University and industrial laboratories move samples and optics inside vacuum chambers. They need a motorized linear stage that a dealer can keep in stock and a user can bolt in unaided. It runs for minutes, then holds position for hours, so it must stay put with the current off. It must signal both ends of travel. Dealers have no vacuum workshop, so wear must be taken up with a hand key.

It mounts level on a chamber plate with eight M4: two rows 24 mm apart, at 116 and 190 mm centres. Loads use M4 on 40 × 90, 40 × 43 and 69 × 43 mm, and two 3 mm dowels set diagonally, 23 × 42 mm apart. Some users stand the stage on end, with lighter loads, on a foot with four M4 on 40 × 23 mm. The chamber lead ends in a nine-way D-sub.

The maker has mills, lathes, grinders and a clean assembly room, and buys in sheet work, castings, mouldings, extrusions, printing, heat treatment, plating and vacuum components.

| Need | Target or limit |
|---|---|
| Travel | 120 mm |
| Payload, centred, level | 5 kg |
| Thrust at 10 mm/s | 100 N, peak 175 N |
| Hold, current off | 100 N |
| Smallest step | 15 µm or finer |
| Lost motion on reversal | 10 µm |
| Straightness over the travel | 0.05 mm |
| Length × width, without the mating plug | 320 × 115 mm |
| Load face above chamber plate | 45 mm at most |
| Mass | 2.2 kg at most |
| Supply | 24 V, 2 A |
| Motor heat, windings at 20 °C | 11 W at most |
| Vacuum; bake, unpowered | 10⁻⁷ hPa; 120 °C |
| Volume | 150 a year |
| Works cost | €1,800 at most |

# The design

**What the loads ask of the guide**

The payload and carriage weigh about 53 N, or 13 N on each of four supports. A 175 N push at the load face acts 9.5 mm above the drive axis. With supports 68 mm apart it adds 175 × 9.5 / (2 × 68) = 12 N. The guide therefore needs 25 N per corner. Straightness, vacuum and cost decide it, not capacity.

**One ground rail, not two**

Two miniature profile rails with ball blocks would be lighter. They would carry far more than 25 N a corner, but they need two seats machined parallel and four vacuum-grade blocks. I choose one wide steel rail with a 70° V along each edge, and four bought V wheels rated 100 N axially and 200 N radially. Both running edges are ground on one piece, so their parallelism never depends on assembly. This also serves the cost aim.

The rail is 218 mm long, so a wheel centre at the hard stop, 98 mm from the middle, still has 11 mm of rail beyond it. It is 7 mm thick. At 10 mm it would gain about 218 × 52 × 3 mm³ of steel, 0.26 kg, and use up nearly the whole mass limit. The material is stainless 420, which hardens. Two wheels stand on studs eccentric by 0.4 mm, which set the preload.

**A drive that stays put**

A ball screw turns easily, but 100 N on a 2 mm lead drives it back with 0.03 N m, so it would need a brake or holding current. A sliding bronze nut on a Tr8 × 2 screw locks if friction exceeds tan 5.2° × cos 15° = 0.088. It is also cheaper.

With 200 steps a turn, a 2 mm lead gives 10 µm; a 4 mm lead gives 20 µm and fails. The speed of 10 mm/s means 300 rpm. At a friction of 0.15 the thread takes 0.875 N mm per newton, or 0.09 N m at 100 N and 0.15 N m at 175 N. With drag and some margin I allow 0.12 and 0.20 N m. A 42 mm stepper holds 0.44 N m, and I estimate 0.36 N m at 300 rpm on 24 V. Its heat is 2 × 1.4² × 2.7 = 10.6 W.

A separate screw would need a coupling, its own thrust bearing and a motor standoff. With a 25 mm coupling and a second 8 mm plate, a stage of 287 mm grows to 320 mm and leaves nothing of the length limit. So I buy the motor with the screw as its shaft and a thrust pair for 700 N behind its pilot. At the same friction a stall, less 0.02 N m of drag, pushes 0.42 / 0.000875 = 480 N. A slippery thread pushes harder: at 0.088, where it only just locks, it takes 0.642 N mm per newton, and a stall pushes 0.42 / 0.000642 = 654 N. That is the load case for every stop and joint.

**Taking out lash with one key**

A second bronze nut slides in a window of the nut housing. When its M4 clamp screw is loosened, a spring compressed by 9 mm pushes it with 18 N toward the drive nut, until the two bear on opposite flanks. Tightened to 2.2 N m, the screw pulls with about 2,700 N. Friction of 0.12 on both sides of the housing wall then holds 650 N. That is enough at 480 N but leaves no margin at 654 N, so before release the driver's current must be lowered or the clamp made stronger. Each nut carries the full thrust one way. The user reaches the screw through a channel under the back of the table.

When the stage warms, its aluminium housing moves the nuts apart by just under 0.5 µm/K more than the steel screw grows. That eases them, so a bake cannot bind the thread.

**Keeping the load face low**

The heights add up from below: base 12, rail 7, gap 3, and the housing's underside 8 below the screw. This puts the screw at 30 mm. A 10 mm table laid over the 15 mm high nut flange would reach 47.5 mm. I sink the housing into the table instead, and the load face lies at 39.5 mm. The table's corners drop to 5 mm thick ears, so the wheel studs end 2.5 mm below the load face. The 90 mm load pattern sets the width of 102 mm.

The base length follows from the table, 88, plus 128 between hard stops and 5 for a stop at each end: 226 mm.

**Ends that grow, and ends that stop**

Steel and aluminium part by about 0.3 mm over 230 mm in a bake. The screw is therefore fixed only at the motor. Its far bearing slides in its seat, with 1 mm free one way and 2.5 mm the other. Both rail dowels stand in lengthwise slots, because the base slips about 0.12 mm past each.

At the far end the drive nut meets the bearing retainer, in line with the screw. The 654 N tries to lever this plate, and through the screw the motor plate too, off the base about its foot. Each of a plate's two M4 then takes 654 × 29.3 / 5.3 / 2 = 1.8 kN, which a normally tightened A4-80 screw bears. At the motor end a steel button, 15 mm to one side, meets the motor plate. The yaw puts up to 654 × 15 / 68 = 144 N on a wheel, and leaves less than 56 N of its radial rating for preload, since it carries vertical load too.

**Letting the air out**

Screws are drilled through and silver coated. The base's lightening pockets open to the back. The dowel holes vent into shallow grooves in the mounting face, which would otherwise be sealed by the chamber plate. The aluminium gets thin nickel, since the pores of anodising hold water.

**Making 150 a year**

The bases need only 34 m of section a year, too little for an extrusion die, and castings can trap gas. The base, plates, table, housing and tray are milled from 6061-T6, with inside corners of 3.5 mm where pockets allow. The rail is milled oversize, hardened, then ground on both faces and all four flanks. The nuts are phosphor bronze, milled, with the thread cut on a lathe. Clips, cams, retainer and connector bracket are laser-cut stainless; the stop button is turned.

**Wires that never move**

Two normally closed switches sit on a tray in the back of the base and trip 62 mm from the middle, between the end of travel and the stop. Their cams ride under the table, so no wire flexes. Sprung clips lead the wires to the D-sub on a bracket beside the motor.

**Building and setting it**

The rail is screwed down while pushed back against its dowels. The carriage is wound onto the screw, then rolled on from the motor end, where the rail has a 0.5 mm lead-in. The eccentrics are turned until no wheel slips. With the table at the motor end, the housing finds the screw in oversize holes and is tightened. With the table at the far end, the bearing plate does the same. Both ends are set in turn until the screw runs within 0.02 mm of the rail's line. The tray slides out of the back for service, with the table in the middle and its wires freed from the clips beyond it.

**Check**

- Travel: met, 120 mm, with 4 mm to each stop.
- Payload: met, 25 N on the worst wheel against 100 N.
- Thrust and speed: to be tested; 0.20 N m needed at the peak, 0.36 estimated.
- Hold without current: to be tested with vacuum grease on the thread.
- Load on end: to be tested, 3 kg; the wheels and screws bear it by the sums below.
- Step: met, 10 µm.
- Lost motion: to be tested; a stage 10 K warmer than when set gives back nearly 5 µm. About 22 K would use up all 10 µm, so the test must show how warm the nuts run.
- Straightness: to be tested.
- Length and width: met, 287 × 102 mm, or about 290 mm long over the bow of the motor leads.
- Load face: met, 39.5 mm.
- Mass: met, 1.9 kg, with the bought parts estimated.
- Supply: met, 24 V and 1.4 A a phase from a chopper driver, which draws (12.2 + 0.20 × 31.4) / 24 = 0.8 A at the peak, plus iron and driver losses, against 2 A.
- Heat: not shown for every motor. At 20 °C the nominal 2.7 Ω gives 10.6 W, but the usual 10% more gives 11.6 W, so the order must cap it at 2.8 Ω; at 60 °C the copper raises the 10.6 W to 12.2 W.
- Vacuum and bake: to be tested. The switches are rated for exactly 120 °C, without margin.
- Hole patterns and plug: met, M4 at 116 and 190 × 24 mm below, 40 × 90, 40 × 43 and 69 × 43 mm on top, 40 × 23 mm on end; dowels 23 × 42 mm; nine-way D-sub.
- End signals and key adjustment: provided, but before release the clamp needs margin over a 654 N stall, by a lower driver current or a stronger clamp.
- Cost: not costed; quotes and machining times must be summed against €1,800 before release. The single rail, sliding nut and one-piece motor and screw serve it.

Weak spots I accept: the end plates stand 12.5 mm above the load face, so a low load may overhang the table by less than 5 mm at each end if it is to clear them up to the hard stops. The motor leads bow higher still. Steel on aluminium bends with temperature unless the eight mounting screws hold it flat, so a stage on end needs a steady temperature. There I rate it for 3 kg, centred across the table, with the load's centre at most 60 mm out from the load face. These 29.4 N hang 69.5 mm from the drive axis and put 29.4 × 69.5 / (2 × 68) = 15 N on each wheel. They also tip the base about its upper edge, 5.6 mm from the bearing plate's two M4. With 150 N mm from the stage's own weight, each M4 takes (29.4 × 87.9 + 150) / 5.6 / 2 = 244 N, well under the 1.8 kN of a stall. The rating must still be proved on end with the current off and vacuum grease on the thread, before the stage is released. A thread that creeps under 3 kg may creep under less, and then the stage gets no rating on end.

design.py (build123d, millimetres) builds the pieces and their assembly, and ends with product, the parts list, where each made piece names the folder of its shop programs. Its other words: bodies: what moves as one, the first standing still; joins: how the copies of a body hold; joints: a tree, each at 0 in the pose drawn; stops: copies that meet at the end of a range; couples: gears, screws, belts and cables; followers: pushed along until they touch; cables: drawn only; order: each copy with the way it comes from, and how far; show: about six seconds of the product at work; carries: the load of its use; yearly: how many are made in a year; spec: the ratings, loads, sizes and flows of such a product; lead: screwed in along its way; drives: what moves each axis; tools: tool points with their payload. Part 1 of 2:

FILE: design.py
"""Motorized linear stage for vacuum: a table on four V wheels, driven by a lead screw and a stepper motor."""
import math

from build123d import *


# ---------------------------------------------------------------- holes and edges
PITCH = {2: 0.4, 3: 0.5, 4: 0.7, 5: 0.8}  # ISO metric coarse
TAP_DRILL = {2: 1.6, 3: 2.5, 4: 3.3}
CLEAR = {2: 2.4, 3: 3.4, 4: 4.5}
CAP_HEAD = {2: (3.8, 1.5), 3: (5.5, 2.5), 4: (7, 3)}  # ISO 4762: head diameter, key
WASHER = {3: (7, 3.2, 0.5), 4: (9, 4.3, 0.8), 5: (10, 5.3, 1)}  # ISO 7089: outside, bore, thickness
EDGE = 0.4  # chamfer of outside edges
LEAD_IN = 0.3  # chamfer of bores, spigots and shaft ends
RUN_OUT = 3.5  # pitches that a blind hole is drilled past its thread
M3_CBORE_D, M4_CBORE_D, M4_CBORE_H = 6, 8, 4.3
CSK_D, CSK_SINK = 6.8, 0.04  # ISO 10642 M3, and how deep its head then lies
DOWEL_D, DOWEL_SEAT_D, DOWEL_SLIP_D, DOWEL_SEAT_H, DOWEL_HOLE_H = 3, 2.98, 3.02, 6, 9  # ISO 2338, pressed into the base
VENT_D = 2  # lets the air out of a blind hole
SHAFT_D, SHAFT_SLIP_D = 5, 5.02  # screw journals and wheel studs; the bores that slip over them

# ---------------------------------------------------------------- axis
AXIS_Z = 30  # screw above the mounting face
TRAVEL, OVERRUN = 120, 4
END_OF_RUN = TRAVEL / 2 + OVERRUN
LEAD = 2

# ---------------------------------------------------------------- base and rail
BASE_L, BODY_W, BASE_H = 226, 56, 12
BASE_END = BASE_L / 2
ROW_Y = 12
MOUNT_HOLES = [(s * x, t * ROW_Y) for x in (58, 95) for s in (-1, 1) for t in (-1, 1)]  # M4, to the chamber's plate
RAIL_SCREWS = [(s * x, y) for x, rows in ((77, (-ROW_Y, ROW_Y)), (58, (0,)), (19, (-ROW_Y, ROW_Y))) for s in (-1, 1) for y in rows]
RAIL_DOWELS = [(s * 86, -ROW_Y) for s in (-1, 1)]
END_SCREW_Y, END_DOWEL_Y, END_HOLE_Z, END_TAP_H = 23.5, 15, 6, 11  # M4 and dowels
BASE_VENTS = [(s * (BASE_END - DOWEL_HOLE_H + VENT_D), t * END_DOWEL_Y) for s in (-1, 1) for t in (-1, 1)]
VENT_GROOVES, VENT_GROOVE_W, VENT_GROOVE_H = RAIL_DOWELS + [(x, y) for x, y in BASE_VENTS if y < 0], 5, 0.5  # across the mounting face, from the dowels' holes to the open back
RAIL_L, RAIL_T, RAIL_APEX_Y, RAIL_LAND = 218, 7, 32, 0.8
VEE_ANGLE = 70
VEE_SLOPE = math.tan(math.radians(VEE_ANGLE / 2))
VEE_Z = BASE_H + RAIL_T / 2
RAIL_FLAT_Y = RAIL_APEX_Y - RAIL_T / 2 / VEE_SLOPE
RAIL_TIP_Y = RAIL_APEX_Y - RAIL_LAND / 2 / VEE_SLOPE
RAIL_LEAD_IN = 0.5  # round the motor end, where the wheels are rolled on
QUENCH_R = 0.5  # in the counterbores, against cracks in hardening
RAIL_SLOT_L, RAIL_SLOT_W = 4.5, 3.1  # both dowels stand in slots: they set the rail's line, and in a bake-out the base slips 0.12 past each
REBATE_X, REBATE_Y = 94, 16  # along the back, for the switch tray
BASE_POCKET_X, BASE_POCKET_Y, BASE_FLOOR = [(-52, -24), (-14, 14), (24, 52)], -22, 3.5  # lightening pockets, vented to the back
CORNER_R = 3.5  # inside corners of pockets

# ---------------------------------------------------------------- end plates
PLATE_H, END_PLATE_T, MOTOR_PLATE_T = 52, 11, 8
PLATE_LIFT = 0.3  # both plates end above the mounting face, so that the base alone seats on the chamber's plate
PLATE_SPAN = (PLATE_LIFT - AXIS_Z, PLATE_H - AXIS_Z)  # foot and top, from the screw's axis
PLATE_CBORE_D, MOTOR_CBORE_D = 7.4, 8.5
PLATE_SLOT_L = 3.4  # one dowel of the motor plate stands in a slot, which takes up the error of their spacing
DOWEL_GUIDE_D = 3.4  # the bearing plate's dowels only guide it on: the screw's end sets it in line with the nuts before it is tightened
FIXTURE_Y, FIXTURE_Z = 20, (24, 47)  # four M4 for standing the stage on end
END_BEARING_D, END_BEARING_W, END_RING_D = 13, 4, 7.6  # 695 ball bearing
END_SEAT_H, END_FLOAT = 7.5, 1  # its outer ring slides in the seat and stays clear of the floor, so screw and base grow freely
END_BEARING_Z = END_SEAT_H - END_FLOAT - END_BEARING_W
END_HOLE_D, RETAINER_SCREW_Y = 10, 11.5
RETAINER_L, RETAINER_W, RETAINER_R, RETAINER_CSK_D, RETAINER_SINK = 32, 18, 6, 7.2, 0.24
COLLAR_HOLE_D = 16
STOP_D, STOP_STEM, STOP_NECK_D, STOP_NECK_L = 7, 6, 3, 1.6
DRIVER_SLOT_W, DRIVER_SLOT_H = 1.2, 1

# ---------------------------------------------------------------- table: heights from the screw's axis
TABLE_L, TABLE_W, TABLE_TOP, EAR_TOP, TABLE_UNDER, BELLY = 88, 102, 9.5, 0, -5, -8.5
NOTCH_X, NOTCH_Y, NOTCH_R = 25, 32, 6
TABLE_HOLES = [(s * x, t * y) for x, y in ((20, 45), (20, 21.5), (34.5, 21.5)) for s in (-1, 1) for t in (-1, 1)]  # M4, for the load
TABLE_TAP_H = 8
TABLE_DOWELS = [(s * 11.5, s * 21) for s in (-1, 1)]
HOUSING_SCREWS = [(s * 18.5, t * 14) for s in (-1, 1) for t in (-1, 1)]
HOUSING_CLEAR_D = 4.8  # oversize, to line the nut up with the screw
GAP = 0.3  # round the nut and its housing
TABLE_POCKET_X, SCREW_HOLE_D = (-42, 32), 10
WING_POCKET_X, WING_POCKET_Y, WING_POCKET_ROOF = 22, (30, 40), 5  # lightening pockets under both sides
CLAMP_WAY_W, KEY_WAY_W, KEY_WAY_ROOF = 12, 8, 1  # channels under the back, for the preload nut's screw and its key
TABLE_STOP_Y, TABLE_STOP_Z = 15, -3
STOP_H = BASE_END - TABLE_L / 2 - END_OF_RUN

# ---------------------------------------------------------------- nut
FLANGE_W, FLANGE_H, FLANGE_T, FLANGE_SCREW_Y, FLANGE_CBORE_H = 32, 15, 6, 10.5, 3.2
NUT_BORE_D, NUT_BODY_D, NUT_BODY_L = 11, 10.6, 15  # the nut centres itself on the screw before its flange is tightened
HOUSING_X = (FLANGE_T - TABLE_L / 2, 24)
HOUSING_W, HOUSING_SEAT, HOUSING_UNDER, RIDGE_W, RIDGE_TOP, HOUSING_TAP_H = 36, 3, -8, 14.4, 6.7, 8.5
BLOCK_D, BLOCK_L, BLOCK_BARREL_L = 13, 14, 6  # preload nut
LUG_Y, LUG_TOP, LUG_R = 14.5, 2.5, 3.2  # its lug lies against the housing's back wall
CLAMP_Z, CLAMP_TAP_H, CLAMP_DRILL_H, CLAMP_SLOT_L = -2, 6.8, 8.5, 7  # one M4 in a slot longer than the lead needs
WINDOW_X, WINDOW_Y = (-15, 12), (-9, LUG_Y)  # in the housing, for the preload nut
SPRING_D, SPRING_WIRE, SPRING_COILS, SPRING_FREE = 10.6, 1, 5, 23  # 18 N
SPRING_X, SPRING_SEAT_D = (BLOCK_L / 2, HOUSING_X[1] - 3), 9

# ---------------------------------------------------------------- wheels
WHEEL_X, WHEEL_Y, WHEEL_D, WHEEL_H = 34, 38.5, 17, 10.5
WHEEL_PRELOAD = 0.06  # what the eccentric studs take up, in play and spring; drawn as an overlap with the rail
WHEEL_APEX_R = WHEEL_Y - RAIL_APEX_Y + WHEEL_PRELOAD
WHEEL_RELIEF_W, WHEEL_RELIEF_R = 0.9, 6.7  # clears the rail's tip
SHIELD_D, SHIELD_SINK, STUD_JOURNAL_D = 12, 0.8, 7
STUD_L, STUD_THREAD_L, STUD_SEAT_D, STUD_SEAT_H, STUD_AF, STUD_HEX_H, THROW = 12, 8, 13, 1, 10, 2.8, 0.4
WHEEL_DROP = AXIS_Z + TABLE_UNDER - VEE_Z
HEX_NUT_AF, HEX_NUT_H = 8, 4.7  # ISO 4032 M5

# ---------------------------------------------------------------- screw and its ends
SCREW_D, SCREW_ROOT_D, FLANK_ANGLE = 8, 5.5, 15  # Tr8 x 2, ISO 2904
NUT_MINOR_D, NUT_MAJOR_D, NUT_MOUTH_D, THREAD_PLAY = 6, 8.5, 8.8, 0.1
FLANK_SLOPE = math.tan(math.radians(FLANK_ANGLE))
COLLAR_L, JOURNAL_SHORT, SCREW_TAP_H = 1.5, 0.3, 6.5  # the journal ends inside its bearing, so that the M3 in its end clamps the inner ring
SCREW_X = COLLAR_L - END_BEARING_Z - BASE_END
JOURNAL_L = COLLAR_L + END_BEARING_W - JOURNAL_SHORT

# ---------------------------------------------------------------- motor: NEMA 17 face, four M3 on 31 mm, 22 mm pilot
MOTOR_S, MOTOR_R, MOTOR_PITCH, PILOT_D, PILOT_H = 42, 6, 31, 22, 2
MOTOR_HOLES = [(s * MOTOR_PITCH / 2, t * MOTOR_PITCH / 2) for s in (-1, 1) for t in (-1, 1)]
PILOT_SEAT_D, PILOT_SEAT_H, MOTOR_CBORE_H, MOTOR_TAP_H = 22.04, 2.3, 3.8, 4.5
FRONT_CAP_L, STACK_L, REAR_CAP_L, BOSS_S, BOSS_L, BOSS_CORNER = 11, 16, 5, 30, 10, 4
STACK_END = FRONT_CAP_L + STACK_L
MOTOR_X = BASE_END + MOTOR_PLATE_T
ROTOR_D, AIR_GAP, MAGNET_D, MAGNET_L, POLES, POLE_W, SHOE_T, YOKE_R = 26, 0.1, 22, 2, 8, 4, 1.2, 18
COIL_W, COIL_R, END_TURN, COIL_ROOM_R = 10, (14.6, 17.8), 3, 19
# The screw is the motor's shaft. A clamped pair behind the pilot takes all thrust; the rear bearing floats on a wave spring
MOTOR_BEARING_D, THRUST_W, THRUST_RING_D, THRUST_Z = 16, 8, 10.5, -9  # matched pair of 718/8 angular contact bearings, drawn as one
MOTOR_BEARING_W, MOTOR_RING_D, MOTOR_BEARING_Z = 5, 8.5, -38  # 625
THRUST_FRONT = THRUST_Z + THRUST_W
RING_NUT_D, LIP_D, WAVE_H, TIE_L, TIE_SINK = 18, 13.6, 1, 22, 3.2
MOTOR_COLLAR_D = 14  # flush with the motor plate
GROMMET_D, GROMMET_H, GROMMET_NECK_D, GROMMET_BORE, LEAD_TOP = 6, 1.5, 4, 3.2, 24
LEAD_Z = -STACK_END - REAR_CAP_L / 2
LEAD_D, WIRE_D = 1.2, 0.8  # motor leads; limit wires
LEAD_SPOTS = [(s * 0.65, t * 0.65) for s in (-1, 1) for t in (-1, 1)]

# ---------------------------------------------------------------- limit switches, cam and wiring
TRAY_X, TRAY_UNDER, TRAY_FLOOR, TRAY_TOP, TRAY_BLOCK_L, TRAY_SCREW_Z, TRAY_CBORE_H, TRAY_TAP_H = 90, 0.5, 3.5, 11.5, 9, 7, 4.5, 6
TRAY_SCREWS_X = [s * (TRAY_X - TRAY_BLOCK_L / 2) for s in (-1, 1)]
SWITCH_X, SWITCH_Y = 70, 24.5
SWITCH_L, SWITCH_H, SWITCH_T, SWITCH_FOOT, SWITCH_PITCH = 12.8, 6.5, 5.8, 1.5, 6.5
TERMINAL_PITCH, TERMINAL_L = 5.08, 3.5
LEVER_HINGE, LEVER_L, LEVER_W, LEVER_LIFT, LEVER_SWING, LEVER_ROLLER_D, LEVER_RISE = (-5.4, 5.3), 10.8, 3.2, 12.5, 10.5, 4.8, 3.4
SWITCH_Z = TRAY_FLOOR + SWITCH_T / 2
SWITCH_SCREWS = [(s * SWITCH_X + t * SWITCH_PITCH / 2, SWITCH_Y) for s in (-1, 1) for t in (-1, 1)]
# Each switch has its own cam, set in its slots until the switch clicks 2 past the end of the travel; its flat then stops the lever 0.3 short of the case.
# The cam is spring strip and gives 1 mm under 8 N, so one that is set too deep bends aside and spares the switch.
CAM_X, CAM_T, CAM_R, CAM_L, CAM_FLAT_L, CAM_RAMP_H, CAM_SLOT_L = 10, 0.5, 2, 12, 4, 2.4, 4
CAM_NOSE_Y, CAM_WEB_Y, CAM_BACK_Y, CAM_SCREW_X, CAM_SCREW_Y, CAM_TAP_H = SWITCH_Y + 11.75, 41, 51, 3, 47.5, 5
CAM_DROP = AXIS_Z + TABLE_UNDER - SWITCH_Z + CAM_T / 2
CLIP_X, CLIP_Y = (-48, 0, 54), 23.1
CLIP_SCREWS = [(x, CLIP_Y) for x in CLIP_X]
CLIP_T, CLIP_W, CLIP_HEEL, CLIP_FOOT, CLIP_ANGLE, CLIP_NIP = 0.4, 5, 2, 2.2, 45, 0.1  # the toe is bent so far into the insulation
WIRE_TOE, WIRE_LANES, LEAD_TOE, LEAD_LANES = 6.9, (6.3, 5.4, 4.5), 9.6, (8.9, 7.6, 6.3, 5)  # the toe's end and each wire, from the clip's screw
BASE_CLIP_X, BASE_CLIP_Z, BASE_CLIP_TAP_H = 96.5, 7.5, 3.5  # holds the limit wires against the base's back, under the wheels' lane
BRACKET_CLIP_X, BRACKET_CLIPS_Z = 132, (7, 33)  # strain relief before the plug: limit wires, motor leads
BRACKET_X, BRACKET_Z, BRACKET_T, BRACKET_L, BRACKET_H, BRACKET_W = BASE_END + 1, 19, 2, 35, 34, 22  # on the motor plate's back edge
BRACKET_SCREW_X, BRACKET_SCREWS_Z, BRACKET_TAP_H, BRACKET_CORNER = BASE_END + 5, (13, 23), 6, 8
PLUG_Y, PLUG_WINDOW, POST_SLOT_W = 14, (20.5, 11.4), 3.2  # rear-mount cut-out of a nine-way D-sub
PLUG_L, PLUG_H, PLUG_FLANGE_T, PLUG_HOLE_PITCH, PLUG_BODY, PLUG_NOSE = 31, 12.5, 3, 25, (19, 11, 8), (16.3, 7.9, 6)  # D-sub 9
POST_AF, POST_H, POST_STUD = 5, 4, 5
PLUG_PINS = [(k * 2.77, 1.42) for k in (2, 1, 0, -1, -2)] + [(k * 2.77, -1.42) for k in (1.5, 0.5, -0.5, -1.5)]  # IEC 60807-3 sockets: on the mating face, long row up, 1 and 6 lie at the right
CONTACT_D = 1.8

UP = (Align.CENTER, Align.CENTER, Align.MIN)
DOWN = (Align.CENTER, Align.CENTER, Align.MAX)


# ================================================================ features that many pieces share
def face_at(x, y, z, way):
    """A place whose z runs along the stage (way 1 or -1) and whose y is up."""
    return Location(Plane((x, y, z), x_dir=(0, way, 0), z_dir=(way, 0, 0)))


def under(x, y, z):
    """A place on a face that looks down."""
    return Location((x, y, z), (180, 0, 0))


def from_back(x, y, z):
    """A place on a face that looks toward +y."""
    return Location((x, y, z), (-90, 0, 0))


def span(xs, ys, radius=0):
    """A rectangle between two x and two y."""
    with BuildSketch() as sketch:
        with Locations((sum(xs) / 2, sum(ys) / 2)):
            Rectangle(abs(xs[1] - xs[0]), abs(ys[1] - ys[0]))
        if radius:
            fillet(sketch.vertices(), radius)
    return sketch.sketch


def section(points):
    """The half section of a round piece, from (radius, z) corners."""
    with BuildSketch(Plane.XZ) as sketch:
        Polygon(*points, align=None)
    return sketch.sketch


def tapped(d, depth, drilled=None):
    """The room of a tapped hole under z = 0: the thread, then the tap drill's run-out."""
    with BuildPart() as hole:
        Cylinder(d / 2, depth, align=DOWN)
        Cylinder(TAP_DRILL[d] / 2, drilled or depth + RUN_OUT * PITCH[d], align=DOWN)
    return hole.part


def bore(d, depth):
    """The room of a bore under z = 0, with its lead-in."""
    with BuildPart() as hole:
        Cylinder(d / 2, depth, align=DOWN)
        Cone(d / 2, d / 2 + LEAD_IN, LEAD_IN, align=DOWN)
    return hole.part


def thread_groove(root_d, mouth_d, play=0):
    """The room of one turn of a Tr8 x 2 groove, which starts on +x at z = 0."""
    pitch_d = SCREW_D - LEAD / 2
    root = (LEAD / 2 + play - abs(root_d - pitch_d) * FLANK_SLOPE) / 2
    mouth = root + abs(mouth_d - root_d) / 2 * FLANK_SLOPE
    with BuildPart() as groove:
        with BuildLine() as path:
            Helix(LEAD, LEAD, pitch_d / 2)
        sweep(section([(root_d / 2, -root), (mouth_d / 2, -mouth), (mouth_d / 2, mouth), (root_d / 2, root)][::1 if mouth_d > root_d else -1]), path.line, is_frenet=True)
    return groove.part


def driver_slot(length):
    """The room of a screwdriver slot under z = 0."""
    with BuildPart() as slot:
        Box(length, DRIVER_SLOT_W, DRIVER_SLOT_H, align=DOWN)
    return slot.part


# ================================================================ frame
def base_outline():
    with BuildSketch() as sketch:
        Rectangle(BASE_L, BODY_W)
        add(span((-REBATE_X, REBATE_X), (REBATE_Y, BODY_W), CORNER_R), mode=Mode.SUBTRACT)
    return sketch.sketch


def base_pockets():
    """Each is open toward the rebate."""
    return [(xs, (BASE_POCKET_Y, REBATE_Y + 2 * CORNER_R)) for xs in BASE_POCKET_X]


def make_base():
    with BuildPart() as base:
        extrude(base_outline(), BASE_H)
        chamfer(base.edges().filter_by(Plane.XY), EDGE)
        with BuildSketch(Plane.XY.offset(BASE_FLOOR)):
            for xs, ys in base_pockets():
                add(span(xs, ys, CORNER_R))
        extrude(amount=BASE_H, mode=Mode.SUBTRACT)
        for spots, d in ((MOUNT_HOLES, CLEAR[4]), (RAIL_SCREWS, 4)):
            with Locations(*spots):
                Hole(d / 2)
        with Locations(*[from_back(x, REBATE_Y, TRAY_SCREW_Z) for x in TRAY_SCREWS_X]):
            add(tapped(3, TRAY_TAP_H), mode=Mode.SUBTRACT)
        with Locations(*[(x, y, BASE_H) for x, y in RAIL_DOWELS]):
            add(bore(DOWEL_SEAT_D, BASE_H), mode=Mode.SUBTRACT)
        for way in (-1, 1):
            with Locations(face_at(way * BASE_END, 0, END_HOLE_Z, way)):
                with Locations((-END_SCREW_Y, 0), (END_SCREW_Y, 0)):
                    add(tapped(4, END_TAP_H), mode=Mode.SUBTRACT)
                with Locations((-END_DOWEL_Y, 0), (END_DOWEL_Y, 0)):
                    add(bore(DOWEL_SEAT_D, DOWEL_HOLE_H), mode=Mode.SUBTRACT)
        with Locations(*BASE_VENTS):
            Cylinder(VENT_D / 2, END_HOLE_Z, align=UP, mode=Mode.SUBTRACT)
        with BuildSketch():
            for x, y in VENT_GROOVES:
                with Locations((x, (y + BODY_W) / 2)):
                    SlotCenterToCenter(BODY_W - y, VENT_GROOVE_W, rotation=90)
        extrude(amount=VENT_GROOVE_H, mode=Mode.SUBTRACT)
        with Locations(from_back(BASE_CLIP_X, BODY_W / 2, BASE_CLIP_Z)):
            add(tapped(2, BASE_CLIP_TAP_H), mode=Mode.SUBTRACT)
    return base.part


def make_switch_tray():
    """Carries both switches and their wires; with the table in the middle it slides out of the back"""
    ys = (REBATE_Y, BODY_W / 2)
    with BuildPart() as tray:
        with BuildSketch(Plane.XY.offset(TRAY_UNDER)):
            add(span((-TRAY_X, TRAY_X), ys))
        extrude(amount=TRAY_TOP - TRAY_UNDER)
        with BuildSketch(Plane.XY.offset(TRAY_FLOOR)):
            add(span((TRAY_BLOCK_L - TRAY_X, TRAY_X - TRAY_BLOCK_L), ys))
        extrude(amount=TRAY_TOP, mode=Mode.SUBTRACT)
        with Locations(*SWITCH_SCREWS, *CLIP_SCREWS):
            Hole(2 / 2)
        with Locations(*[from_back(x, ys[1], TRAY_SCREW_Z) for x in TRAY_SCREWS_X]):
            CounterBoreHole(CLEAR[3] / 2, M3_CBORE_D / 2, TRAY_CBORE_H)
    return tray.part


def make_vee_rail():
    """One wide rail with a 70 degree V along each edge; z = 0 is the plane of the two tips."""
    half = [(RAIL_FLAT_Y, -RAIL_T / 2), (RAIL_TIP_Y, -RAIL_LAND / 2), (RAIL_TIP_Y, RAIL_LAND / 2), (RAIL_FLAT_Y, RAIL_T / 2)]
    with BuildPart() as rail:
        with BuildSketch(Plane.YZ):
            Polygon(*half, *[(-y, -z) for y, z in half], align=None)
        extrude(amount=RAIL_L / 2, both=True)
        chamfer(rail.edges().group_by(Axis.X)[-1], RAIL_LEAD_IN)
        with Locations(*[(x, y, RAIL_T / 2) for x, y in RAIL_SCREWS + MOUNT_HOLES]):
            CounterBoreHole(CLEAR[4] / 2, M4_CBORE_D / 2, M4_CBORE_H)
        floors = rail.edges().filter_by(GeomType.CIRCLE).group_by(Axis.Z)[1]
        fillet(floors.group_by(SortBy.RADIUS)[-1], QUENCH_R)
        with BuildSketch():
            with Locations(*RAIL_DOWELS):
                SlotOverall(RAIL_SLOT_L, RAIL_SLOT_W)
        extrude(amount=RAIL_T, both=True, mode=Mode.SUBTRACT)
    return rail.part


def plate_outline():
    """Outline of both end plates, about the screw's axis."""
    with BuildSketch() as sketch:
        add(span((-BODY_W / 2, BODY_W / 2), PLATE_SPAN))
        chamfer(sketch.vertices(), EDGE)
    return sketch.sketch


PLATE_SCREWS = [(s * END_SCREW_Y, END_HOLE_Z - AXIS_Z) for s in (-1, 1)]
PLATE_DOWELS = [(s * END_DOWEL_Y, END_HOLE_Z - AXIS_Z) for s in (-1, 1)]
FIXTURE_HOLES = [(s * FIXTURE_Y, z - AXIS_Z) for s in (-1, 1) for z in FIXTURE_Z]
RETAINER_HOLES = [(s * RETAINER_SCREW_Y, 0) for s in (-1, 1)]


def plate_blank(thickness, dowel_hole_d):
    """An end plate with the holes that fix it to the base; z = 0 is its inner face."""
    with BuildPart() as plate:
        extrude(plate_outline(), thickness)
        chamfer(plate.edges().filter_by(Plane.XY), EDGE)
        with Locations(*[(x, y, thickness) for x, y in PLATE_SCREWS]):
            CounterBoreHole(CLEAR[4] / 2, PLATE_CBORE_D / 2, M4_CBORE_H)
        with Locations(*[under(x, y, 0) for x, y in PLATE_DOWELS]):
            add(bore(dowel_hole_d, thickness), mode=Mode.SUBTRACT)
    return plate.part


def make_bearing_plate():
    with BuildPart() as plate:
        add(plate_blank(END_PLATE_T, DOWEL_GUIDE_D))
        with Locations(under(0, 0, 0)):
            add(bore(END_BEARING_D, END_SEAT_H), mode=Mode.SUBTRACT)
        with Locations((0, 0, END_PLATE_T)):
            add(bore(END_HOLE_D, END_PLATE_T), mode=Mode.SUBTRACT)
        with Locations(*FIXTURE_HOLES):
            Hole(4 / 2)
        with Locations(*RETAINER_HOLES):
            Hole(3 / 2)
    return plate.part


def make_motor_plate():
    with BuildPart() as plate:
        add(plate_blank(MOTOR_PLATE_T, DOWEL_SLIP_D))
        with BuildSketch():
            with Locations(PLATE_DOWELS[0]):
                SlotOverall(PLATE_SLOT_L, DOWEL_SLIP_D)
        extrude(amount=MOTOR_PLATE_T, mode=Mode.SUBTRACT)
        with Locations(under(0, 0, 0)):
            add(bore(COLLAR_HOLE_D, MOTOR_PLATE_T), mode=Mode.SUBTRACT)
            with Locations(*MOTOR_HOLES):
                CounterBoreHole(CLEAR[3] / 2, MOTOR_CBORE_D / 2, MOTOR_CBORE_H)
        with Locations((0, 0, MOTOR_PLATE_T)):
            add(bore(PILOT_SEAT_D, PILOT_SEAT_H), mode=Mode.SUBTRACT)  # NEMA 17 pilot
        with Locations(*[face_at(BODY_W / 2, z - AXIS_Z, BRACKET_SCREW_X - BASE_END, 1) for z in BRACKET_SCREWS_Z]):
            add(tapped(3, BRACKET_TAP_H), mode=Mode.SUBTRACT)
    return plate.part


BRACKET_HOLES = [(BRACKET_SCREW_X - BRACKET_X, z - BRACKET_Z) for z in BRACKET_SCREWS_Z]
BRACKET_CLIP_HOLES = [(BRACKET_CLIP_X - BRACKET_X, z - BRACKET_Z) for z in BRACKET_CLIPS_Z]


def plug_window():
    """Clears the mating plug's shell, and runs out to both jack posts."""
    with BuildSketch() as sketch:
        RectangleRounded(PLUG_WINDOW[1], PLUG_WINDOW[0], 2)
        SlotCenterToCenter(PLUG_HOLE_PITCH, POST_SLOT_W, rotation=90)
    return sketch.sketch


def make_connector_bracket():
    """An angle of sheet beside the motor; its long leg carries the wires' clips, its short leg a nine-way D-sub."""
    inside = BRACKET_L - BRACKET_T
    with BuildPart() as bracket:
        with BuildSketch() as side:
            Polygon((0, 0), (BRACKET_L, 0), (BRACKET_L, BRACKET_W), (inside, BRACKET_W), (inside, BRACKET_T), (0, BRACKET_T), align=None)
            for corner, radius in (((BRACKET_L, 0), 2 * BRACKET_T), ((inside, BRACKET_T), BRACKET_T)):
                fillet(side.vertices().sort_by_distance(corner)[0], radius)
        extrude(amount=BRACKET_H / 2, both=True)
        chamfer(bracket.edges().group_by(Axis.X)[0].sort_by(Axis.Z)[-1], BRACKET_CORNER)
        with Locations(*[from_back(x, BRACKET_T, z) for x, z in BRACKET_CLIP_HOLES]):
            Hole(2 / 2, BRACKET_T)
        with Locations(*[from_back(x, BRACKET_T, z) for x, z in BRACKET_HOLES]):
            CounterSinkHole(CLEAR[3] / 2, CSK_D / 2, BRACKET_T, 90)
        with BuildSketch(Plane.YZ.offset(inside)):
            with Locations((PLUG_Y, 0)):
                add(plug_window())
        extrude(amount=BRACKET_T, mode=Mode.SUBTRACT)
    return bracket.part


def make_bearing_retainer():
    """Closes the end bearing's seat, and is the hard stop that the drive nut meets at the far end."""
    with BuildPart() as retainer:
        with BuildSketch():
            RectangleRounded(RETAINER_L, RETAINER_W, RETAINER_R)
            Circle(END_HOLE_D / 2, mode=Mode.SUBTRACT)
        extrude(amount=STOP_H)
        with Locations(*[(x, y, STOP_H) for x, y in RETAINER_HOLES]):
            CounterSinkHole(CLEAR[3] / 2, RETAINER_CSK_D / 2, counter_sink_angle=90)
    return retainer.part


def make_stop_button():
    with BuildPart() as button:
        revolve(section([(0, -STOP_STEM), (STOP_NECK_D / 2, -STOP_STEM), (2, 0.5 - STOP_STEM), (2, -STOP_NECK_L), (STOP_NECK_D / 2, -STOP_NECK_L), (STOP_NECK_D / 2, 0),
                         (STOP_D / 2, 0), (STOP_D / 2, STOP_H - EDGE), (STOP_D / 2 - EDGE, STOP_H), (0, STOP_H)]), Axis.Z)
        with Locations((0, 0, STOP_H)):
            add(driver_slot(STOP_D), mode=Mode.SUBTRACT)
    return button.part


# ================================================================ carriage
WHEEL_HOLES = [(s * WHEEL_X, t * WHEEL_Y) for t in (-1, 1) for s in (-1, 1)]
CAM_SLOTS = [(s * CAM_SCREW_X, CAM_SCREW_Y) for s in (-1, 1)]
CAM_SCREWS = [(s * CAM_X + x, y) for s in (-1, 1) for x, y in CAM_SLOTS]


def table_outline():
    with BuildSketch() as sketch:
        Rectangle(TABLE_L, TABLE_W)
        chamfer(sketch.vertices(), EDGE)
    return sketch.sketch


def table_top():
    """The cross that the four notches leave."""
    with BuildSketch() as sketch:
        Rectangle(TABLE_L, 2 * NOTCH_Y)
        Rectangle(2 * NOTCH_X, TABLE_W)
        corners = sketch.vertices().sort_by_distance((0, 0))
        chamfer(corners[4:], EDGE)
        fillet(sketch.vertices().sort_by_distance((0, 0))[:4], NOTCH_R)
    return sketch.sketch


def table_pockets():
    """Rooms under the table as (x from and to, y from and to, roof): housing, its ridge, the nut's flange, the two sides, the ways of clamp screw and key."""
    flange_x = (-TABLE_L / 2 - 2 * CORNER_R, HOUSING_X[0] + CORNER_R)
    middle = [(TABLE_POCKET_X, HOUSING_W, HOUSING_SEAT), (TABLE_POCKET_X, RIDGE_W, RIDGE_TOP + GAP), (flange_x, FLANGE_W, FLANGE_H / 2 + GAP)]
    sides = [((-WING_POCKET_X, WING_POCKET_X), sorted(s * y for y in WING_POCKET_Y), WING_POCKET_ROOF) for s in (-1, 1)]
    ways = [((-w / 2, w / 2), (y0 - 2 * CORNER_R, y1 + 2 * CORNER_R), roof)
            for w, y0, y1, roof in ((CLAMP_WAY_W, HOUSING_W / 2, WING_POCKET_Y[0], HOUSING_SEAT), (KEY_WAY_W, WING_POCKET_Y[1], TABLE_W / 2, KEY_WAY_ROOF))]
    return [(xs, (-w / 2 - GAP, w / 2 + GAP), roof) for xs, w, roof in middle] + sides + ways


def make_table():
    with BuildPart() as table:
        with BuildSketch(Plane.XY.offset(TABLE_UNDER)):
            add(table_outline())
        extrude(amount=EAR_TOP - TABLE_UNDER)
        with BuildSketch(Plane.XY.offset(EAR_TOP)):
            add(table_top())
        extrude(amount=TABLE_TOP - EAR_TOP)
        chamfer(table.edges().group_by(Axis.Z)[-1], EDGE)
        with Locations((0, 0, TABLE_UNDER)):
            Box(TABLE_L, BODY_W, TABLE_UNDER - BELLY, align=DOWN)
        for xs, ys, roof in table_pockets():
            with BuildSketch(Plane.XY.offset(BELLY)):
                add(span(xs, ys, CORNER_R))
            extrude(amount=roof - BELLY, mode=Mode.SUBTRACT)
        with Locations((0, 0, TABLE_TOP)):
            with Locations(*HOUSING_SCREWS):
                CounterBoreHole(HOUSING_CLEAR_D / 2, M4_CBORE_D / 2, M4_CBORE_H)
            with Locations(*TABLE_HOLES):
                add(tapped(4, TABLE_TAP_H, TABLE_TOP - BELLY), mode=Mode.SUBTRACT)
            with Locations(*TABLE_DOWELS):
                add(bore(DOWEL_D, TABLE_TOP - BELLY), mode=Mode.SUBTRACT)
        with Locations(*[under(x, y, TABLE_UNDER) for x, y in WHEEL_HOLES]):
            add(bore(SHAFT_SLIP_D, EAR_TOP - TABLE_UNDER), mode=Mode.SUBTRACT)
        with Locations(*[under(x, y, TABLE_UNDER) for x, y in CAM_SCREWS]):
            add(tapped(2, CAM_TAP_H), mode=Mode.SUBTRACT)
        with BuildSketch(Plane.YZ.offset(TABLE_L / 2)):
            Circle(SCREW_HOLE_D / 2)
            with Locations((TABLE_STOP_Y, TABLE_STOP_Z)):
                Circle(4 / 2)
        extrude(amount=TABLE_POCKET_X[1] - CORNER_R - TABLE_L / 2, mode=Mode.SUBTRACT)
    return table.part


def make_nut_housing():
    length = HOUSING_X[1] - HOUSING_X[0]
    with BuildPart() as housing:
        with BuildSketch(Plane.YZ.offset(HOUSING_X[0])):
            add(span((-HOUSING_W / 2, HOUSING_W / 2), (HOUSING_UNDER, HOUSING_SEAT)))
            add(span((-RIDGE_W / 2, RIDGE_W / 2), (HOUSING_UNDER, RIDGE_TOP)))
        extrude(amount=length)
        with Locations(*HOUSING_SCREWS):
            Hole(4 / 2)
        with BuildSketch():
            add(span(WINDOW_X, WINDOW_Y, CORNER_R))
        extrude(amount=HOUSING_W, both=True, mode=Mode.SUBTRACT)
        with Locations(face_at(HOUSING_X[0], 0, 0, -1)):
            add(bore(NUT_BORE_D, SPRING_X[1] - HOUSING_X[0]), mode=Mode.SUBTRACT)
            Hole(SPRING_SEAT_D / 2, length)
            with Locations((-FLANGE_SCREW_Y, 0), (FLANGE_SCREW_Y, 0)):
                add(tapped(3, HOUSING_TAP_H), mode=Mode.SUBTRACT)
        with BuildSketch(Plane.XZ):
            with Locations((0, CLAMP_Z)):
                SlotOverall(CLAMP_SLOT_L, CLEAR[4])
        extrude(amount=-HOUSING_W / 2, mode=Mode.SUBTRACT)
    return housing.part


def nut_flange():
    with BuildSketch() as sketch:
        Rectangle(FLANGE_W, FLANGE_H)
        chamfer(sketch.vertices(), EDGE)
    return sketch.sketch


def nut_block():
    """A disc round the thread, with a lug to one side."""
    with BuildSketch() as sketch:
        Circle(BLOCK_D / 2)
        add(span((-LUG_Y, 0), (-BLOCK_D / 2, LUG_TOP)))
        fillet(sketch.vertices().sort_by_distance((-BLOCK_D / 2, LUG_TOP))[0], LUG_R)
    return sketch.sketch


def nut_blank(flange, thickness, barrel):
    """A bronze nut Tr8 x 2: its flange below z = 0, its barrel above; both mouths are countersunk."""
    minor, mouth = NUT_MINOR_D / 2, NUT_MOUTH_D / 2
    with BuildPart() as core:
        revolve(section([(0, -thickness), (mouth, -thickness), (minor, mouth - minor - thickness), (minor, barrel - mouth + minor), (mouth, barrel), (0, barrel)]), Axis.Z)
    with BuildPart() as nut:
        Cylinder(NUT_BODY_D / 2, barrel, align=UP)
        chamfer(nut.edges().group_by(Axis.Z)[-1], LEAD_IN)
        extrude(flange, -thickness)
        add(core.part.rotate(Axis.Z, 45), mode=Mode.SUBTRACT)
        with Locations(*[(0, 0, LEAD * (k + 0.5)) for k in range(-math.ceil(thickness / LEAD) - 2, math.ceil(barrel / LEAD) + 1)]):
            add(thread_groove(NUT_MAJOR_D, NUT_MINOR_D - 2 * GAP, THREAD_PLAY), mode=Mode.SUBTRACT)
    return nut.part


def make_drive_nut():
    with BuildPart() as nut:
        add(nut_blank(nut_flange(), FLANGE_T, NUT_BODY_L))
        with Locations(under(-FLANGE_SCREW_Y, 0, -FLANGE_T), under(FLANGE_SCREW_Y, 0, -FLANGE_T)):
            CounterBoreHole(CLEAR[3] / 2, M3_CBORE_D / 2, FLANGE_CBORE_H)
    return nut.part


def make_preload_nut():
    """Loosened, it is pushed toward the drive nut by the spring until the two bear on opposite flanks; its screw, at 2.2 N m, then clamps it with a hold of 650 N.

    So each nut carries the full thrust one way, without lash, and wear is taken up by loosening and tightening that screw. A warm housing eases the pair by 0.45 um a kelvin: it can't bind in a bake-out.
    """
    with BuildPart() as nut:
        add(nut_blank(nut_block(), BLOCK_L, BLOCK_BARREL_L))
        with Locations(face_at(-LUG_Y, CLAMP_Z, -BLOCK_L / 2, -1)):
            add(tapped(4, CLAMP_TAP_H, CLAMP_DRILL_H), mode=Mode.SUBTRACT)
    return nut.part


def make_preload_spring():
    with BuildPart() as spring:
        Cylinder(SPRING_D / 2, SPRING_X[1] - SPRING_X[0], align=UP)
        Hole(SPRING_D / 2 - SPRING_WIRE)
    return spring.part


def make_switch_cam():
    """A Z of spring strip under the back of the table; z = 0 is the table's underside."""
    foot, web = CAM_T - CAM_DROP, CAM_WEB_Y + CAM_T
    with BuildPart() as cam:
        with BuildSketch(Plane.YZ) as side:
            Polygon((CAM_NOSE_Y, -CAM_DROP), (web, -CAM_DROP), (web, -CAM_T), (CAM_BACK_Y, -CAM_T), (CAM_BACK_Y, 0), (CAM_WEB_Y, 0), (CAM_WEB_Y, foot), (CAM_NOSE_Y, foot), align=None)
            for corner, radius in (((web, -CAM_DROP), CAM_R + CAM_T), ((CAM_WEB_Y, 0), CAM_R + CAM_T), ((web, -CAM_T), CAM_R), ((CAM_WEB_Y, foot), CAM_R)):
                fillet(side.vertices().sort_by_distance(corner)[0], radius)
        extrude(amount=CAM_L / 2, both=True)
        with BuildSketch():
            for s in (-1, 1):
                Polygon(*[(s * CAM_FLAT_L / 2, CAM_NOSE_Y), (s * CAM_L / 2, CAM_NOSE_Y), (s * CAM_L / 2, CAM_NOSE_Y + CAM_RAMP_H)][::s], align=None)
            with Locations(*CAM_SLOTS):
                SlotOverall(CAM_SLOT_L, CLEAR[2], rotation=90)
        extrude(amount=-CAM_DROP, mode=Mode.SUBTRACT)
    return cam.part


def clip_slant(d):
    """Length of the straight between a clip's two bends, whose inner radius is one thickness."""
    angle = math.radians(CLIP_ANGLE)
    return (d - CLIP_NIP - 3 * CLIP_T * (1 - math.cos(angle))) / math.sin(angle)


def clip(d, toe):
    """Its toe presses on wires of this diameter; the origin is under its screw."""
    middle = 1.5 * CLIP_T
    with BuildPart() as part:
        with BuildSketch(Plane.XZ):
            with BuildLine():
                foot = Line((-CLIP_HEEL, CLIP_T / 2), (CLIP_FOOT, CLIP_T / 2))
                rise = JernArc(foot @ 1, foot % 1, middle, CLIP_ANGLE)
                slant = PolarLine(rise @ 1, clip_slant(d), CLIP_ANGLE)
                level = JernArc(slant @ 1, slant % 1, middle, -CLIP_ANGLE)
                Line(level @ 1, (toe, d - CLIP_NIP + CLIP_T / 2))
            trace(line_width=CLIP_T)
        extrude(amount=CLIP_W / 2, both=True)
        Hole(CLEAR[2] / 2)
    return part.part


def make_wire_clip():
    return clip(WIRE_D, WIRE_TOE)


def make_lead_clip():
    return clip(LEAD_D, LEAD_TOE)


# ================================================================ screw
def make_screw_collar():
    """Gives the end bearing a full shoulder where the thread runs out."""
    with BuildPart() as collar:
        Cylinder(END_RING_D / 2, COLLAR_L, align=UP)
        Hole(SHAFT_SLIP_D / 2)
    return collar.part


# ================================================================ bought parts
def make_vee_wheel():
    """The turning part of a guide wheel, with its two rows of balls behind shields; z = 0 is the plane of the groove."""
    rim, shield, top = WHEEL_D / 2, SHIELD_D / 2, WHEEL_H / 2
    half = [(WHEEL_RELIEF_R, WHEEL_RELIEF_W / 2), (WHEEL_APEX_R + WHEEL_RELIEF_W / 2 / VEE_SLOPE, WHEEL_RELIEF_W / 2), (rim, (rim - WHEEL_APEX_R) * VEE_SLOPE), (rim, top - EDGE), (rim - EDGE, top),
            (shield, top), (shield, top - SHIELD_SINK), (STUD_JOURNAL_D / 2 + 0.02, top - SHIELD_SINK)]
    with BuildPart() as wheel:
        revolve(section(half + [(r, -z) for r, z in reversed(half)]), Axis.Z)
    return wheel.part


def stud(throw):
    """The fixed part of a guide wheel; its round seat, at z = 0, bears under the table's ear, and its M5 shank lies off the wheel's axis by the throw."""
    journal, rim, race = STUD_JOURNAL_D / 2, STUD_JOURNAL_D / 2 + 1, WHEEL_H / 2 - SHIELD_SINK + 0.02
    with BuildPart() as part:
        with Locations((throw, 0)):
            Cylinder(SHAFT_D / 2, STUD_L, align=UP)
        chamfer(part.edges().group_by(Axis.Z)[-1], EDGE)
        Cylinder(STUD_SEAT_D / 2, STUD_SEAT_H, align=DOWN)
        with BuildSketch(Plane.XY.offset(-STUD_SEAT_H)):
            RegularPolygon(STUD_AF / 2, 6, major_radius=False)
        extrude(amount=-STUD_HEX_H)
        revolve(section([(0, -WHEEL_DROP - WHEEL_H / 2), (rim, -WHEEL_DROP - WHEEL_H / 2), (rim, -WHEEL_DROP - race), (journal, -WHEEL_DROP - race), (journal, race - WHEEL_DROP),
                         (rim, race - WHEEL_DROP), (rim, -STUD_SEAT_H), (0, -STUD_SEAT_H)]), Axis.Z)
    return part.part


def make_fixed_stud():
    return stud(0)


def make_eccentric_stud():
    """Turned by its hexagon, it sets a front wheel against the rail; its nut, at 2.5 N m, then clamps it."""
    return stud(THROW)


def make_lead_screw():
    """The motor's shaft, ground Tr8 x 2 outside the motor; z = 0 is the shoulder at the end bearing."""
    face = MOTOR_X - SCREW_X
    with BuildPart() as screw:
        Cylinder(SHAFT_D / 2, JOURNAL_L, align=DOWN)
        chamfer(screw.edges().group_by(Axis.Z)[0], LEAD_IN)
        Cylinder(SHAFT_D / 2, face - MOTOR_BEARING_Z, align=UP)
        Cylinder(SCREW_D / 2, face - MOTOR_BEARING_Z - MOTOR_BEARING_W, align=UP, rotation=(0, 0, 90))
        with Locations(under(0, 0, -JOURNAL_L)):
            add(tapped(3, SCREW_TAP_H), mode=Mode.SUBTRACT)
        with Locations(*[(0, 0, LEAD * k) for k in range(-2, int((face - MOTOR_PLATE_T) / LEAD))]):
            add(thread_groove(SCREW_ROOT_D, SCREW_D + 2 * GAP), mode=Mode.SUBTRACT)
    return screw.part


def make_inner_ring(bore_d, ring_d, width):
    with BuildPart() as ring:
        Cylinder(ring_d / 2, width, align=UP)
        Hole(bore_d / 2)
    return ring.part


def make_outer_ring(bore_d, ring_d, outer_d, width):
    """With its balls and cage as one band, set back from the faces."""
    inner, shoulder = ring_d / 2 + 0.05, (outer_d - ring_d + bore_d) / 2
    with BuildPart() as ring:
        revolve(section([(inner, LEAD_IN), (shoulder, LEAD_IN), (shoulder, 0), (outer_d / 2, 0), (outer_d / 2, width), (shoulder, width), (shoulder, width - LEAD_IN), (inner, width - LEAD_IN)]), Axis.Z)
    return ring.part


def motor_frame():
    with BuildSketch() as sketch:
        RectangleRounded(MOTOR_S, MOTOR_S, MOTOR_R)
        with Locations(*MOTOR_HOLES):
            Circle(3 / 2, mode=Mode.SUBTRACT)
    return sketch.sketch


def make_motor_front_cap():
    """The motor's origin is the middle of its mounting face; its shaft points along z."""
    seat, hub, back, room = MOTOR_BEARING_D / 2, MOTOR_BEARING_D / 2 + 2, THRUST_Z - 1.5, END_TURN + 1 - FRONT_CAP_L
    with BuildPart() as cap:
        extrude(motor_frame(), -FRONT_CAP_L)
        Cylinder(PILOT_D / 2, PILOT_H, align=UP)
        revolve(section([(0, PILOT_H), (RING_NUT_D / 2, PILOT_H), (RING_NUT_D / 2, THRUST_FRONT), (seat, THRUST_FRONT), (seat, THRUST_Z), (LIP_D / 2, THRUST_Z), (LIP_D / 2, back), (hub, back),
                         (hub, room), (COIL_ROOM_R, room), (COIL_ROOM_R, -FRONT_CAP_L), (0, -FRONT_CAP_L)]), Axis.Z, mode=Mode.SUBTRACT)
    return cap.part


def make_motor_ring_nut():
    """Screwed into the pilot, it clamps the outer rings of the thrust pair."""
    with BuildPart() as nut:
        Cylinder(RING_NUT_D / 2, PILOT_H - THRUST_FRONT, align=UP)
        Hole(LIP_D / 2)
    return nut.part


def make_motor_collar():
    """Fast on the shaft; the inner rings of the thrust pair are clamped between it and the rotor."""
    bore_r, nose, rim = SCREW_D / 2, THRUST_RING_D / 2, MOTOR_COLLAR_D / 2
    with BuildPart() as collar:
        revolve(section([(bore_r, THRUST_FRONT), (nose, THRUST_FRONT), (nose, PILOT_H + 0.5), (rim, PILOT_H + 0.5), (rim, MOTOR_PLATE_T - LEAD_IN), (rim - LEAD_IN, MOTOR_PLATE_T), (bore_r, MOTOR_PLATE_T)]), Axis.Z)
    return collar.part


def make_motor_stator():
    bore_r = ROTOR_D / 2 + AIR_GAP
    with BuildPart() as stator:
        with BuildSketch(Plane.XY.offset(-FRONT_CAP_L)):
            add(motor_frame())
            RegularPolygon(YOKE_R, POLES, major_radius=False, rotation=180 / POLES, mode=Mode.SUBTRACT)
            Circle(bore_r + SHOE_T)
            with PolarLocations(YOKE_R - 2, POLES):
                Rectangle(2 * (YOKE_R - bore_r - 2), POLE_W)
            with PolarLocations(bore_r, POLES, start_angle=180 / POLES):
                Rectangle(POLE_W, 2 * SHOE_T, mode=Mode.SUBTRACT)
            Circle(bore_r, mode=Mode.SUBTRACT)
        extrude(amount=-STACK_L)
    return stator.part


def make_motor_windings():
    middle = -FRONT_CAP_L - STACK_L / 2
    with BuildPart() as coils:
        for k in range(POLES):
            with BuildSketch(Plane.YZ.rotated((0, 0, k * 360 / POLES)).offset(COIL_R[0])):
                with Locations((0, middle)):
                    RectangleRounded(COIL_W, STACK_L + 2 * END_TURN, END_TURN)
                    Rectangle(POLE_W, STACK_L, mode=Mode.SUBTRACT)
            extrude(amount=COIL_R[1] - COIL_R[0])
    return coils.part


def make_motor_rotor():
    """Two pole cups with the magnet between them, fast on the screw."""
    with BuildPart() as rotor:
        with Locations((0, 0, -FRONT_CAP_L - STACK_L / 2)):
            Cylinder(ROTOR_D / 2, STACK_L)
            Cylinder(ROTOR_D / 2, MAGNET_L, mode=Mode.SUBTRACT)
            Cylinder(MAGNET_D / 2, MAGNET_L)
        with Locations((0, 0, THRUST_Z)):
            Cylinder(THRUST_RING_D / 2, THRUST_Z + FRONT_CAP_L, align=DOWN)
        Hole(SCREW_D / 2)
    return rotor.part


def make_motor_rear_cap():
    back, room, seat = -STACK_END - REAR_CAP_L, -STACK_END - END_TURN - 1, MOTOR_BEARING_Z - WAVE_H
    with BuildPart() as cap:
        with BuildSketch(Plane.XY.offset(-STACK_END)):
            add(motor_frame())
        extrude(amount=-REAR_CAP_L)
        with BuildSketch(Plane.XY.offset(back)) as boss:
            Rectangle(BOSS_S, BOSS_S)
            chamfer(boss.vertices(), BOSS_CORNER)
        extrude(amount=-BOSS_L)
        revolve(section([(0, -STACK_END), (COIL_ROOM_R, -STACK_END), (COIL_ROOM_R, room), (MOTOR_BEARING_D / 2, room), (MOTOR_BEARING_D / 2, seat), (LIP_D / 2, seat), (LIP_D / 2, seat - 1),
                         (VENT_D, seat - 1), (VENT_D, back - BOSS_L), (0, back - BOSS_L)]), Axis.Z, mode=Mode.SUBTRACT)
        with Locations(*[(x, y, back) for x, y in MOTOR_HOLES]):
            Cylinder(M3_CBORE_D / 2, TIE_SINK, align=UP, mode=Mode.SUBTRACT)
        with Locations(from_back(0, 0, LEAD_Z)):
            Cylinder(GROMMET_NECK_D / 2, MOTOR_S, align=UP, mode=Mode.SUBTRACT)
    return cap.part


def make_motor_wave_spring():
    """Behind the rear bearing, which slides in its seat and takes no thrust."""
    with BuildPart() as spring:
        Cylinder(MOTOR_BEARING_D / 2 - 0.1, WAVE_H, align=UP)
        Hole(LIP_D / 2)
    return spring.part


def make_motor_grommet():
    with BuildPart() as grommet:
        Cylinder(GROMMET_D / 2, GROMMET_H, align=UP)
        fillet(grommet.edges().group_by(Axis.Z)[-1], GROMMET_H / 2)
        Cylinder(GROMMET_NECK_D / 2, MOTOR_S / 2 - COIL_ROOM_R, align=DOWN)
        Hole(GROMMET_BORE / 2)
    return grommet.part


def make_motor_leads():
    with BuildPart() as leads:
        with Locations(*LEAD_SPOTS):
            Cylinder(LEAD_D / 2, LEAD_TOP - COIL_R[1], align=UP)
    return leads.part


def make_switch_case():
    """Subminiature switch; the origin lies between its two holes, the lever toward +y."""
    with BuildPart() as case:
        with Locations((0, SWITCH_H / 2 - SWITCH_FOOT)):
            Box(SWITCH_L, SWITCH_H, SWITCH_T)
        chamfer(case.edges().filter_by(Axis.Z), EDGE)
        with GridLocations(SWITCH_PITCH, 0, 2, 1):
            Hole(1.05)
        with Locations(LEVER_HINGE):
            Cylinder(0.65, LEVER_W + 0.2, mode=Mode.SUBTRACT)
    return case.part


def make_switch_lever():
    with BuildPart() as lever:
        with Locations(Location((*LEVER_HINGE, 0), (0, 0, LEVER_LIFT))):
            Cylinder(0.6, LEVER_W)
            with Locations((LEVER_L / 2, 0)):
                Box(LEVER_L, 0.3, LEVER_W)
            with Locations((LEVER_L, LEVER_RISE / 2)):
                Box(2, LEVER_RISE, LEVER_W)
            with Locations((LEVER_L, LEVER_RISE)):
                Cylinder(LEVER_ROLLER_D / 2, LEVER_W - 0.6)
    return lever.part


def make_switch_terminals():
    """From the hinge's end: common, normally open, normally closed."""
    with BuildPart() as terminals:
        with Locations((0, -SWITCH_FOOT - TERMINAL_L / 2)):
            with GridLocations(TERMINAL_PITCH, 0, 3, 1):
                Box(0.5, TERMINAL_L, 1.2)
    return terminals.part

def make_plug_body():
    """Nine-way D-sub; the wires enter at z = 0, and its D keys the lead to the chamber's feedthrough."""
    with BuildPart() as plug:
        with BuildSketch():
            RectangleRounded(*PLUG_BODY[:2], 2)
        extrude(amount=PLUG_BODY[2])
        with BuildSketch(Plane.XY.offset(PLUG_BODY[2])):
            RectangleRounded(PLUG_L, PLUG_H, 1)
            with GridLocations(PLUG_HOLE_PITCH, 0, 2, 1):
                Circle(3 / 2, mode=Mode.SUBTRACT)
        extrude(amount=PLUG_FLANGE_T)
        with BuildSketch(Plane.XY.offset(PLUG_BODY[2] + PLUG_FLANGE_T)) as nose:
            Trapezoid(*PLUG_NOSE[:2], 80, rotation=180)
            fillet(nose.vertices(), 2)
        extrude(amount=PLUG_NOSE[2])
        with Locations(*PLUG_PINS):
            Hole(CONTACT_D / 2)
    return plug.part


def make_plug_contacts():
    length = PLUG_BODY[2] + PLUG_FLANGE_T + PLUG_NOSE[2] - 1
    with BuildPart() as contacts:
        with Locations(*PLUG_PINS):
            Cylinder(CONTACT_D / 2, length, align=UP)
        with Locations(*[(x, y, length) for x, y in PLUG_PINS]):
            Hole(0.5, PLUG_NOSE[2])
    return contacts.part


def make_jack_post():
    with BuildPart() as post:
        with BuildSketch():
            RegularPolygon(POST_AF / 2, 6, major_radius=False)
        extrude(amount=POST_H)
        Cylinder(3 / 2, POST_STUD, align=DOWN)
        with Locations((0, 0, POST_H)):
            Hole(3 / 2, POST_H - 1)
    return post.part


def key_socket(key, depth):
    with BuildPart() as socket:
        with BuildSketch():
            RegularPolygon(key / 2, 6, major_radius=False)
        extrude(amount=-depth)
    return socket.part


def make_cap_screw(d, length):
    """ISO 4762, drilled along its axis to vent its hole."""
    head, key = CAP_HEAD[d]
    with BuildPart() as screw:
        revolve(section([(d / 8, -length), (0.38 * d, -length), (d / 2, 0.12 * d - length), (d / 2, 0), (head / 2, 0), (head / 2, 0.9 * d), (head / 2 - 0.1 * d, d), (d / 8, d)]), Axis.Z)
        with Locations((0, 0, d)):
            add(key_socket(key, 0.55 * d), mode=Mode.SUBTRACT)
    return screw.part


def make_countersunk_screw(d, length):
    """ISO 10642, vented like the cap screws."""
    with BuildPart() as screw:
        revolve(section([(d / 8, -length), (0.4 * d, -length), (d / 2, 0.1 * d - length), (d / 2, -0.62 * d), (1.12 * d, 0), (d / 8, 0)]), Axis.Z)
        add(key_socket(2 * d / 3, 0.44 * d), mode=Mode.SUBTRACT)
    return screw.part


def make_dowel(length):
    with BuildPart() as dowel:
        Cylinder(DOWEL_D / 2, length, align=UP)
        chamfer(dowel.edges().filter_by(GeomType.CIRCLE), LEAD_IN)
    return dowel.part


def make_washer(d):
    outside, inside, thickness = WASHER[d]
    with BuildPart() as washer:
        Cylinder(outside / 2, thickness, align=UP)
        Hole(inside / 2)
    return washer.part


def make_hex_nut():
    flat, corner = HEX_NUT_AF / 2, HEX_NUT_AF / math.sqrt(3)
    with BuildPart() as nut:
        with BuildSketch():
            RegularPolygon(corner, 6)
        extrude(amount=HEX_NUT_H)
        revolve(section([(SHAFT_D / 2, 0), (flat, 0), (corner + 0.1, 0.5), (corner + 0.1, HEX_NUT_H - 0.5), (flat, HEX_NUT_H), (SHAFT_D / 2, HEX_NUT_H)]), Axis.Z, mode=Mode.INTERSECT)
    return nut.part


# ================================================================ places
AT_BEARING_PLATE = face_at(-BASE_END, 0, AXIS_Z, -1)
AT_MOTOR_PLATE = face_at(BASE_END, 0, AXIS_Z, 1)
AT_MOTOR = face_at(MOTOR_X, 0, AXIS_Z, -1)
AT_TABLE = Location((0, 0, AXIS_Z))
AT_DRIVE_NUT = face_at(HOUSING_X[0], 0, AXIS_Z, 1)
AT_PRELOAD_NUT = face_at(-BLOCK_L / 2, 0, AXIS_Z, -1)
AT_CLAMP = from_back(0, HOUSING_W / 2, AXIS_Z + CLAMP_Z)
AT_END_BEARING = AT_BEARING_PLATE * Location((0, 0, END_BEARING_Z))
AT_RETAINER = face_at(-BASE_END, 0, AXIS_Z, 1)
PLUG_AT = (BRACKET_X + BRACKET_L - BRACKET_T - PLUG_FLANGE_T - PLUG_BODY[2], BODY_W / 2 + PLUG_Y, BRACKET_Z)
AT_PLUG = Location(Plane(PLUG_AT, x_dir=(0, 0, -1), z_dir=(1, 0, 0)))  # socket 1 at the bottom, the long row away from the motor
POST_HOLES = [(s * PLUG_HOLE_PITCH / 2, 0) for s in (-1, 1)]
AT_SWITCHES = [Location((s * SWITCH_X, SWITCH_Y, SWITCH_Z), (0, 90 - 90 * s, 0)) for s in (-1, 1)]
AT_CLIPS = [*[Location((x, y, TRAY_FLOOR), (0, 0, -90)) for x, y in CLIP_SCREWS], from_back(BASE_CLIP_X, BODY_W / 2, BASE_CLIP_Z) * Rotation(0, 0, 90),
            *[from_back(BRACKET_CLIP_X, BODY_W / 2 + BRACKET_T, z) * Rotation(0, 0, 180) for z in BRACKET_CLIPS_Z]]  # the last is the motor leads'
AXLES = [(x - THROW * (y < 0), y) for x, y in WHEEL_HOLES]  # the front two stand on eccentric studs
AXIS_POINT, ALONG = [0, 0, AXIS_Z], [1, 0, 0]

if __name__ == "__main__":
    m4x10, m4x12, m4x16, m3x12, m3x10, m3x8, m3x6 = (make_cap_screw(*size) for size in ((4, 10), (4, 12), (4, 16), (3, 12), (3, 10), (3, 8), (3, 6)))
    m2x8, m2x4, m2x3, tie_screw = (make_cap_screw(*size) for size in ((2, 8), (2, 4), (2, 3), (3, TIE_L)))
    flat_m3x12, flat_m3x6 = make_countersunk_screw(3, 12), make_countersunk_screw(3, 6)
    dowel, long_dowel, washer, hex_nut, post = make_dowel(12), make_dowel(16), make_washer(5), make_hex_nut(), make_jack_post()
    wheel, fixed_stud, eccentric_stud = make_vee_wheel(), make_fixed_stud(), make_eccentric_stud()
    case, lever, terminals, wire_clip, cam = make_switch_case(), make_switch_lever(), make_switch_terminals(), make_wire_clip(), make_switch_cam()
    assembly = Compound(children=[
        Location((0, 0, 0)) * make_base(),  # Base-1
        Location((0, 0, VEE_Z)) * make_vee_rail(),  # Vee rail-1
        *[Location((x, y, BASE_H + RAIL_T - M4_CBORE_H)) * m4x12 for x, y in RAIL_SCREWS],  # Rail screw
        *[Location((x, y, BASE_H - DOWEL_SEAT_H)) * dowel for x, y in RAIL_DOWELS],  # Dowel
        *[AT_MOTOR_PLATE * Location((x, y, -DOWEL_SEAT_H)) * dowel for x, y in PLATE_DOWELS],  # Dowel
        *[AT_BEARING_PLATE * Location((x, y, -DOWEL_SEAT_H)) * long_dowel for x, y in PLATE_DOWELS],  # Long dowel
        AT_BEARING_PLATE * make_bearing_plate(),  # Bearing plate-1
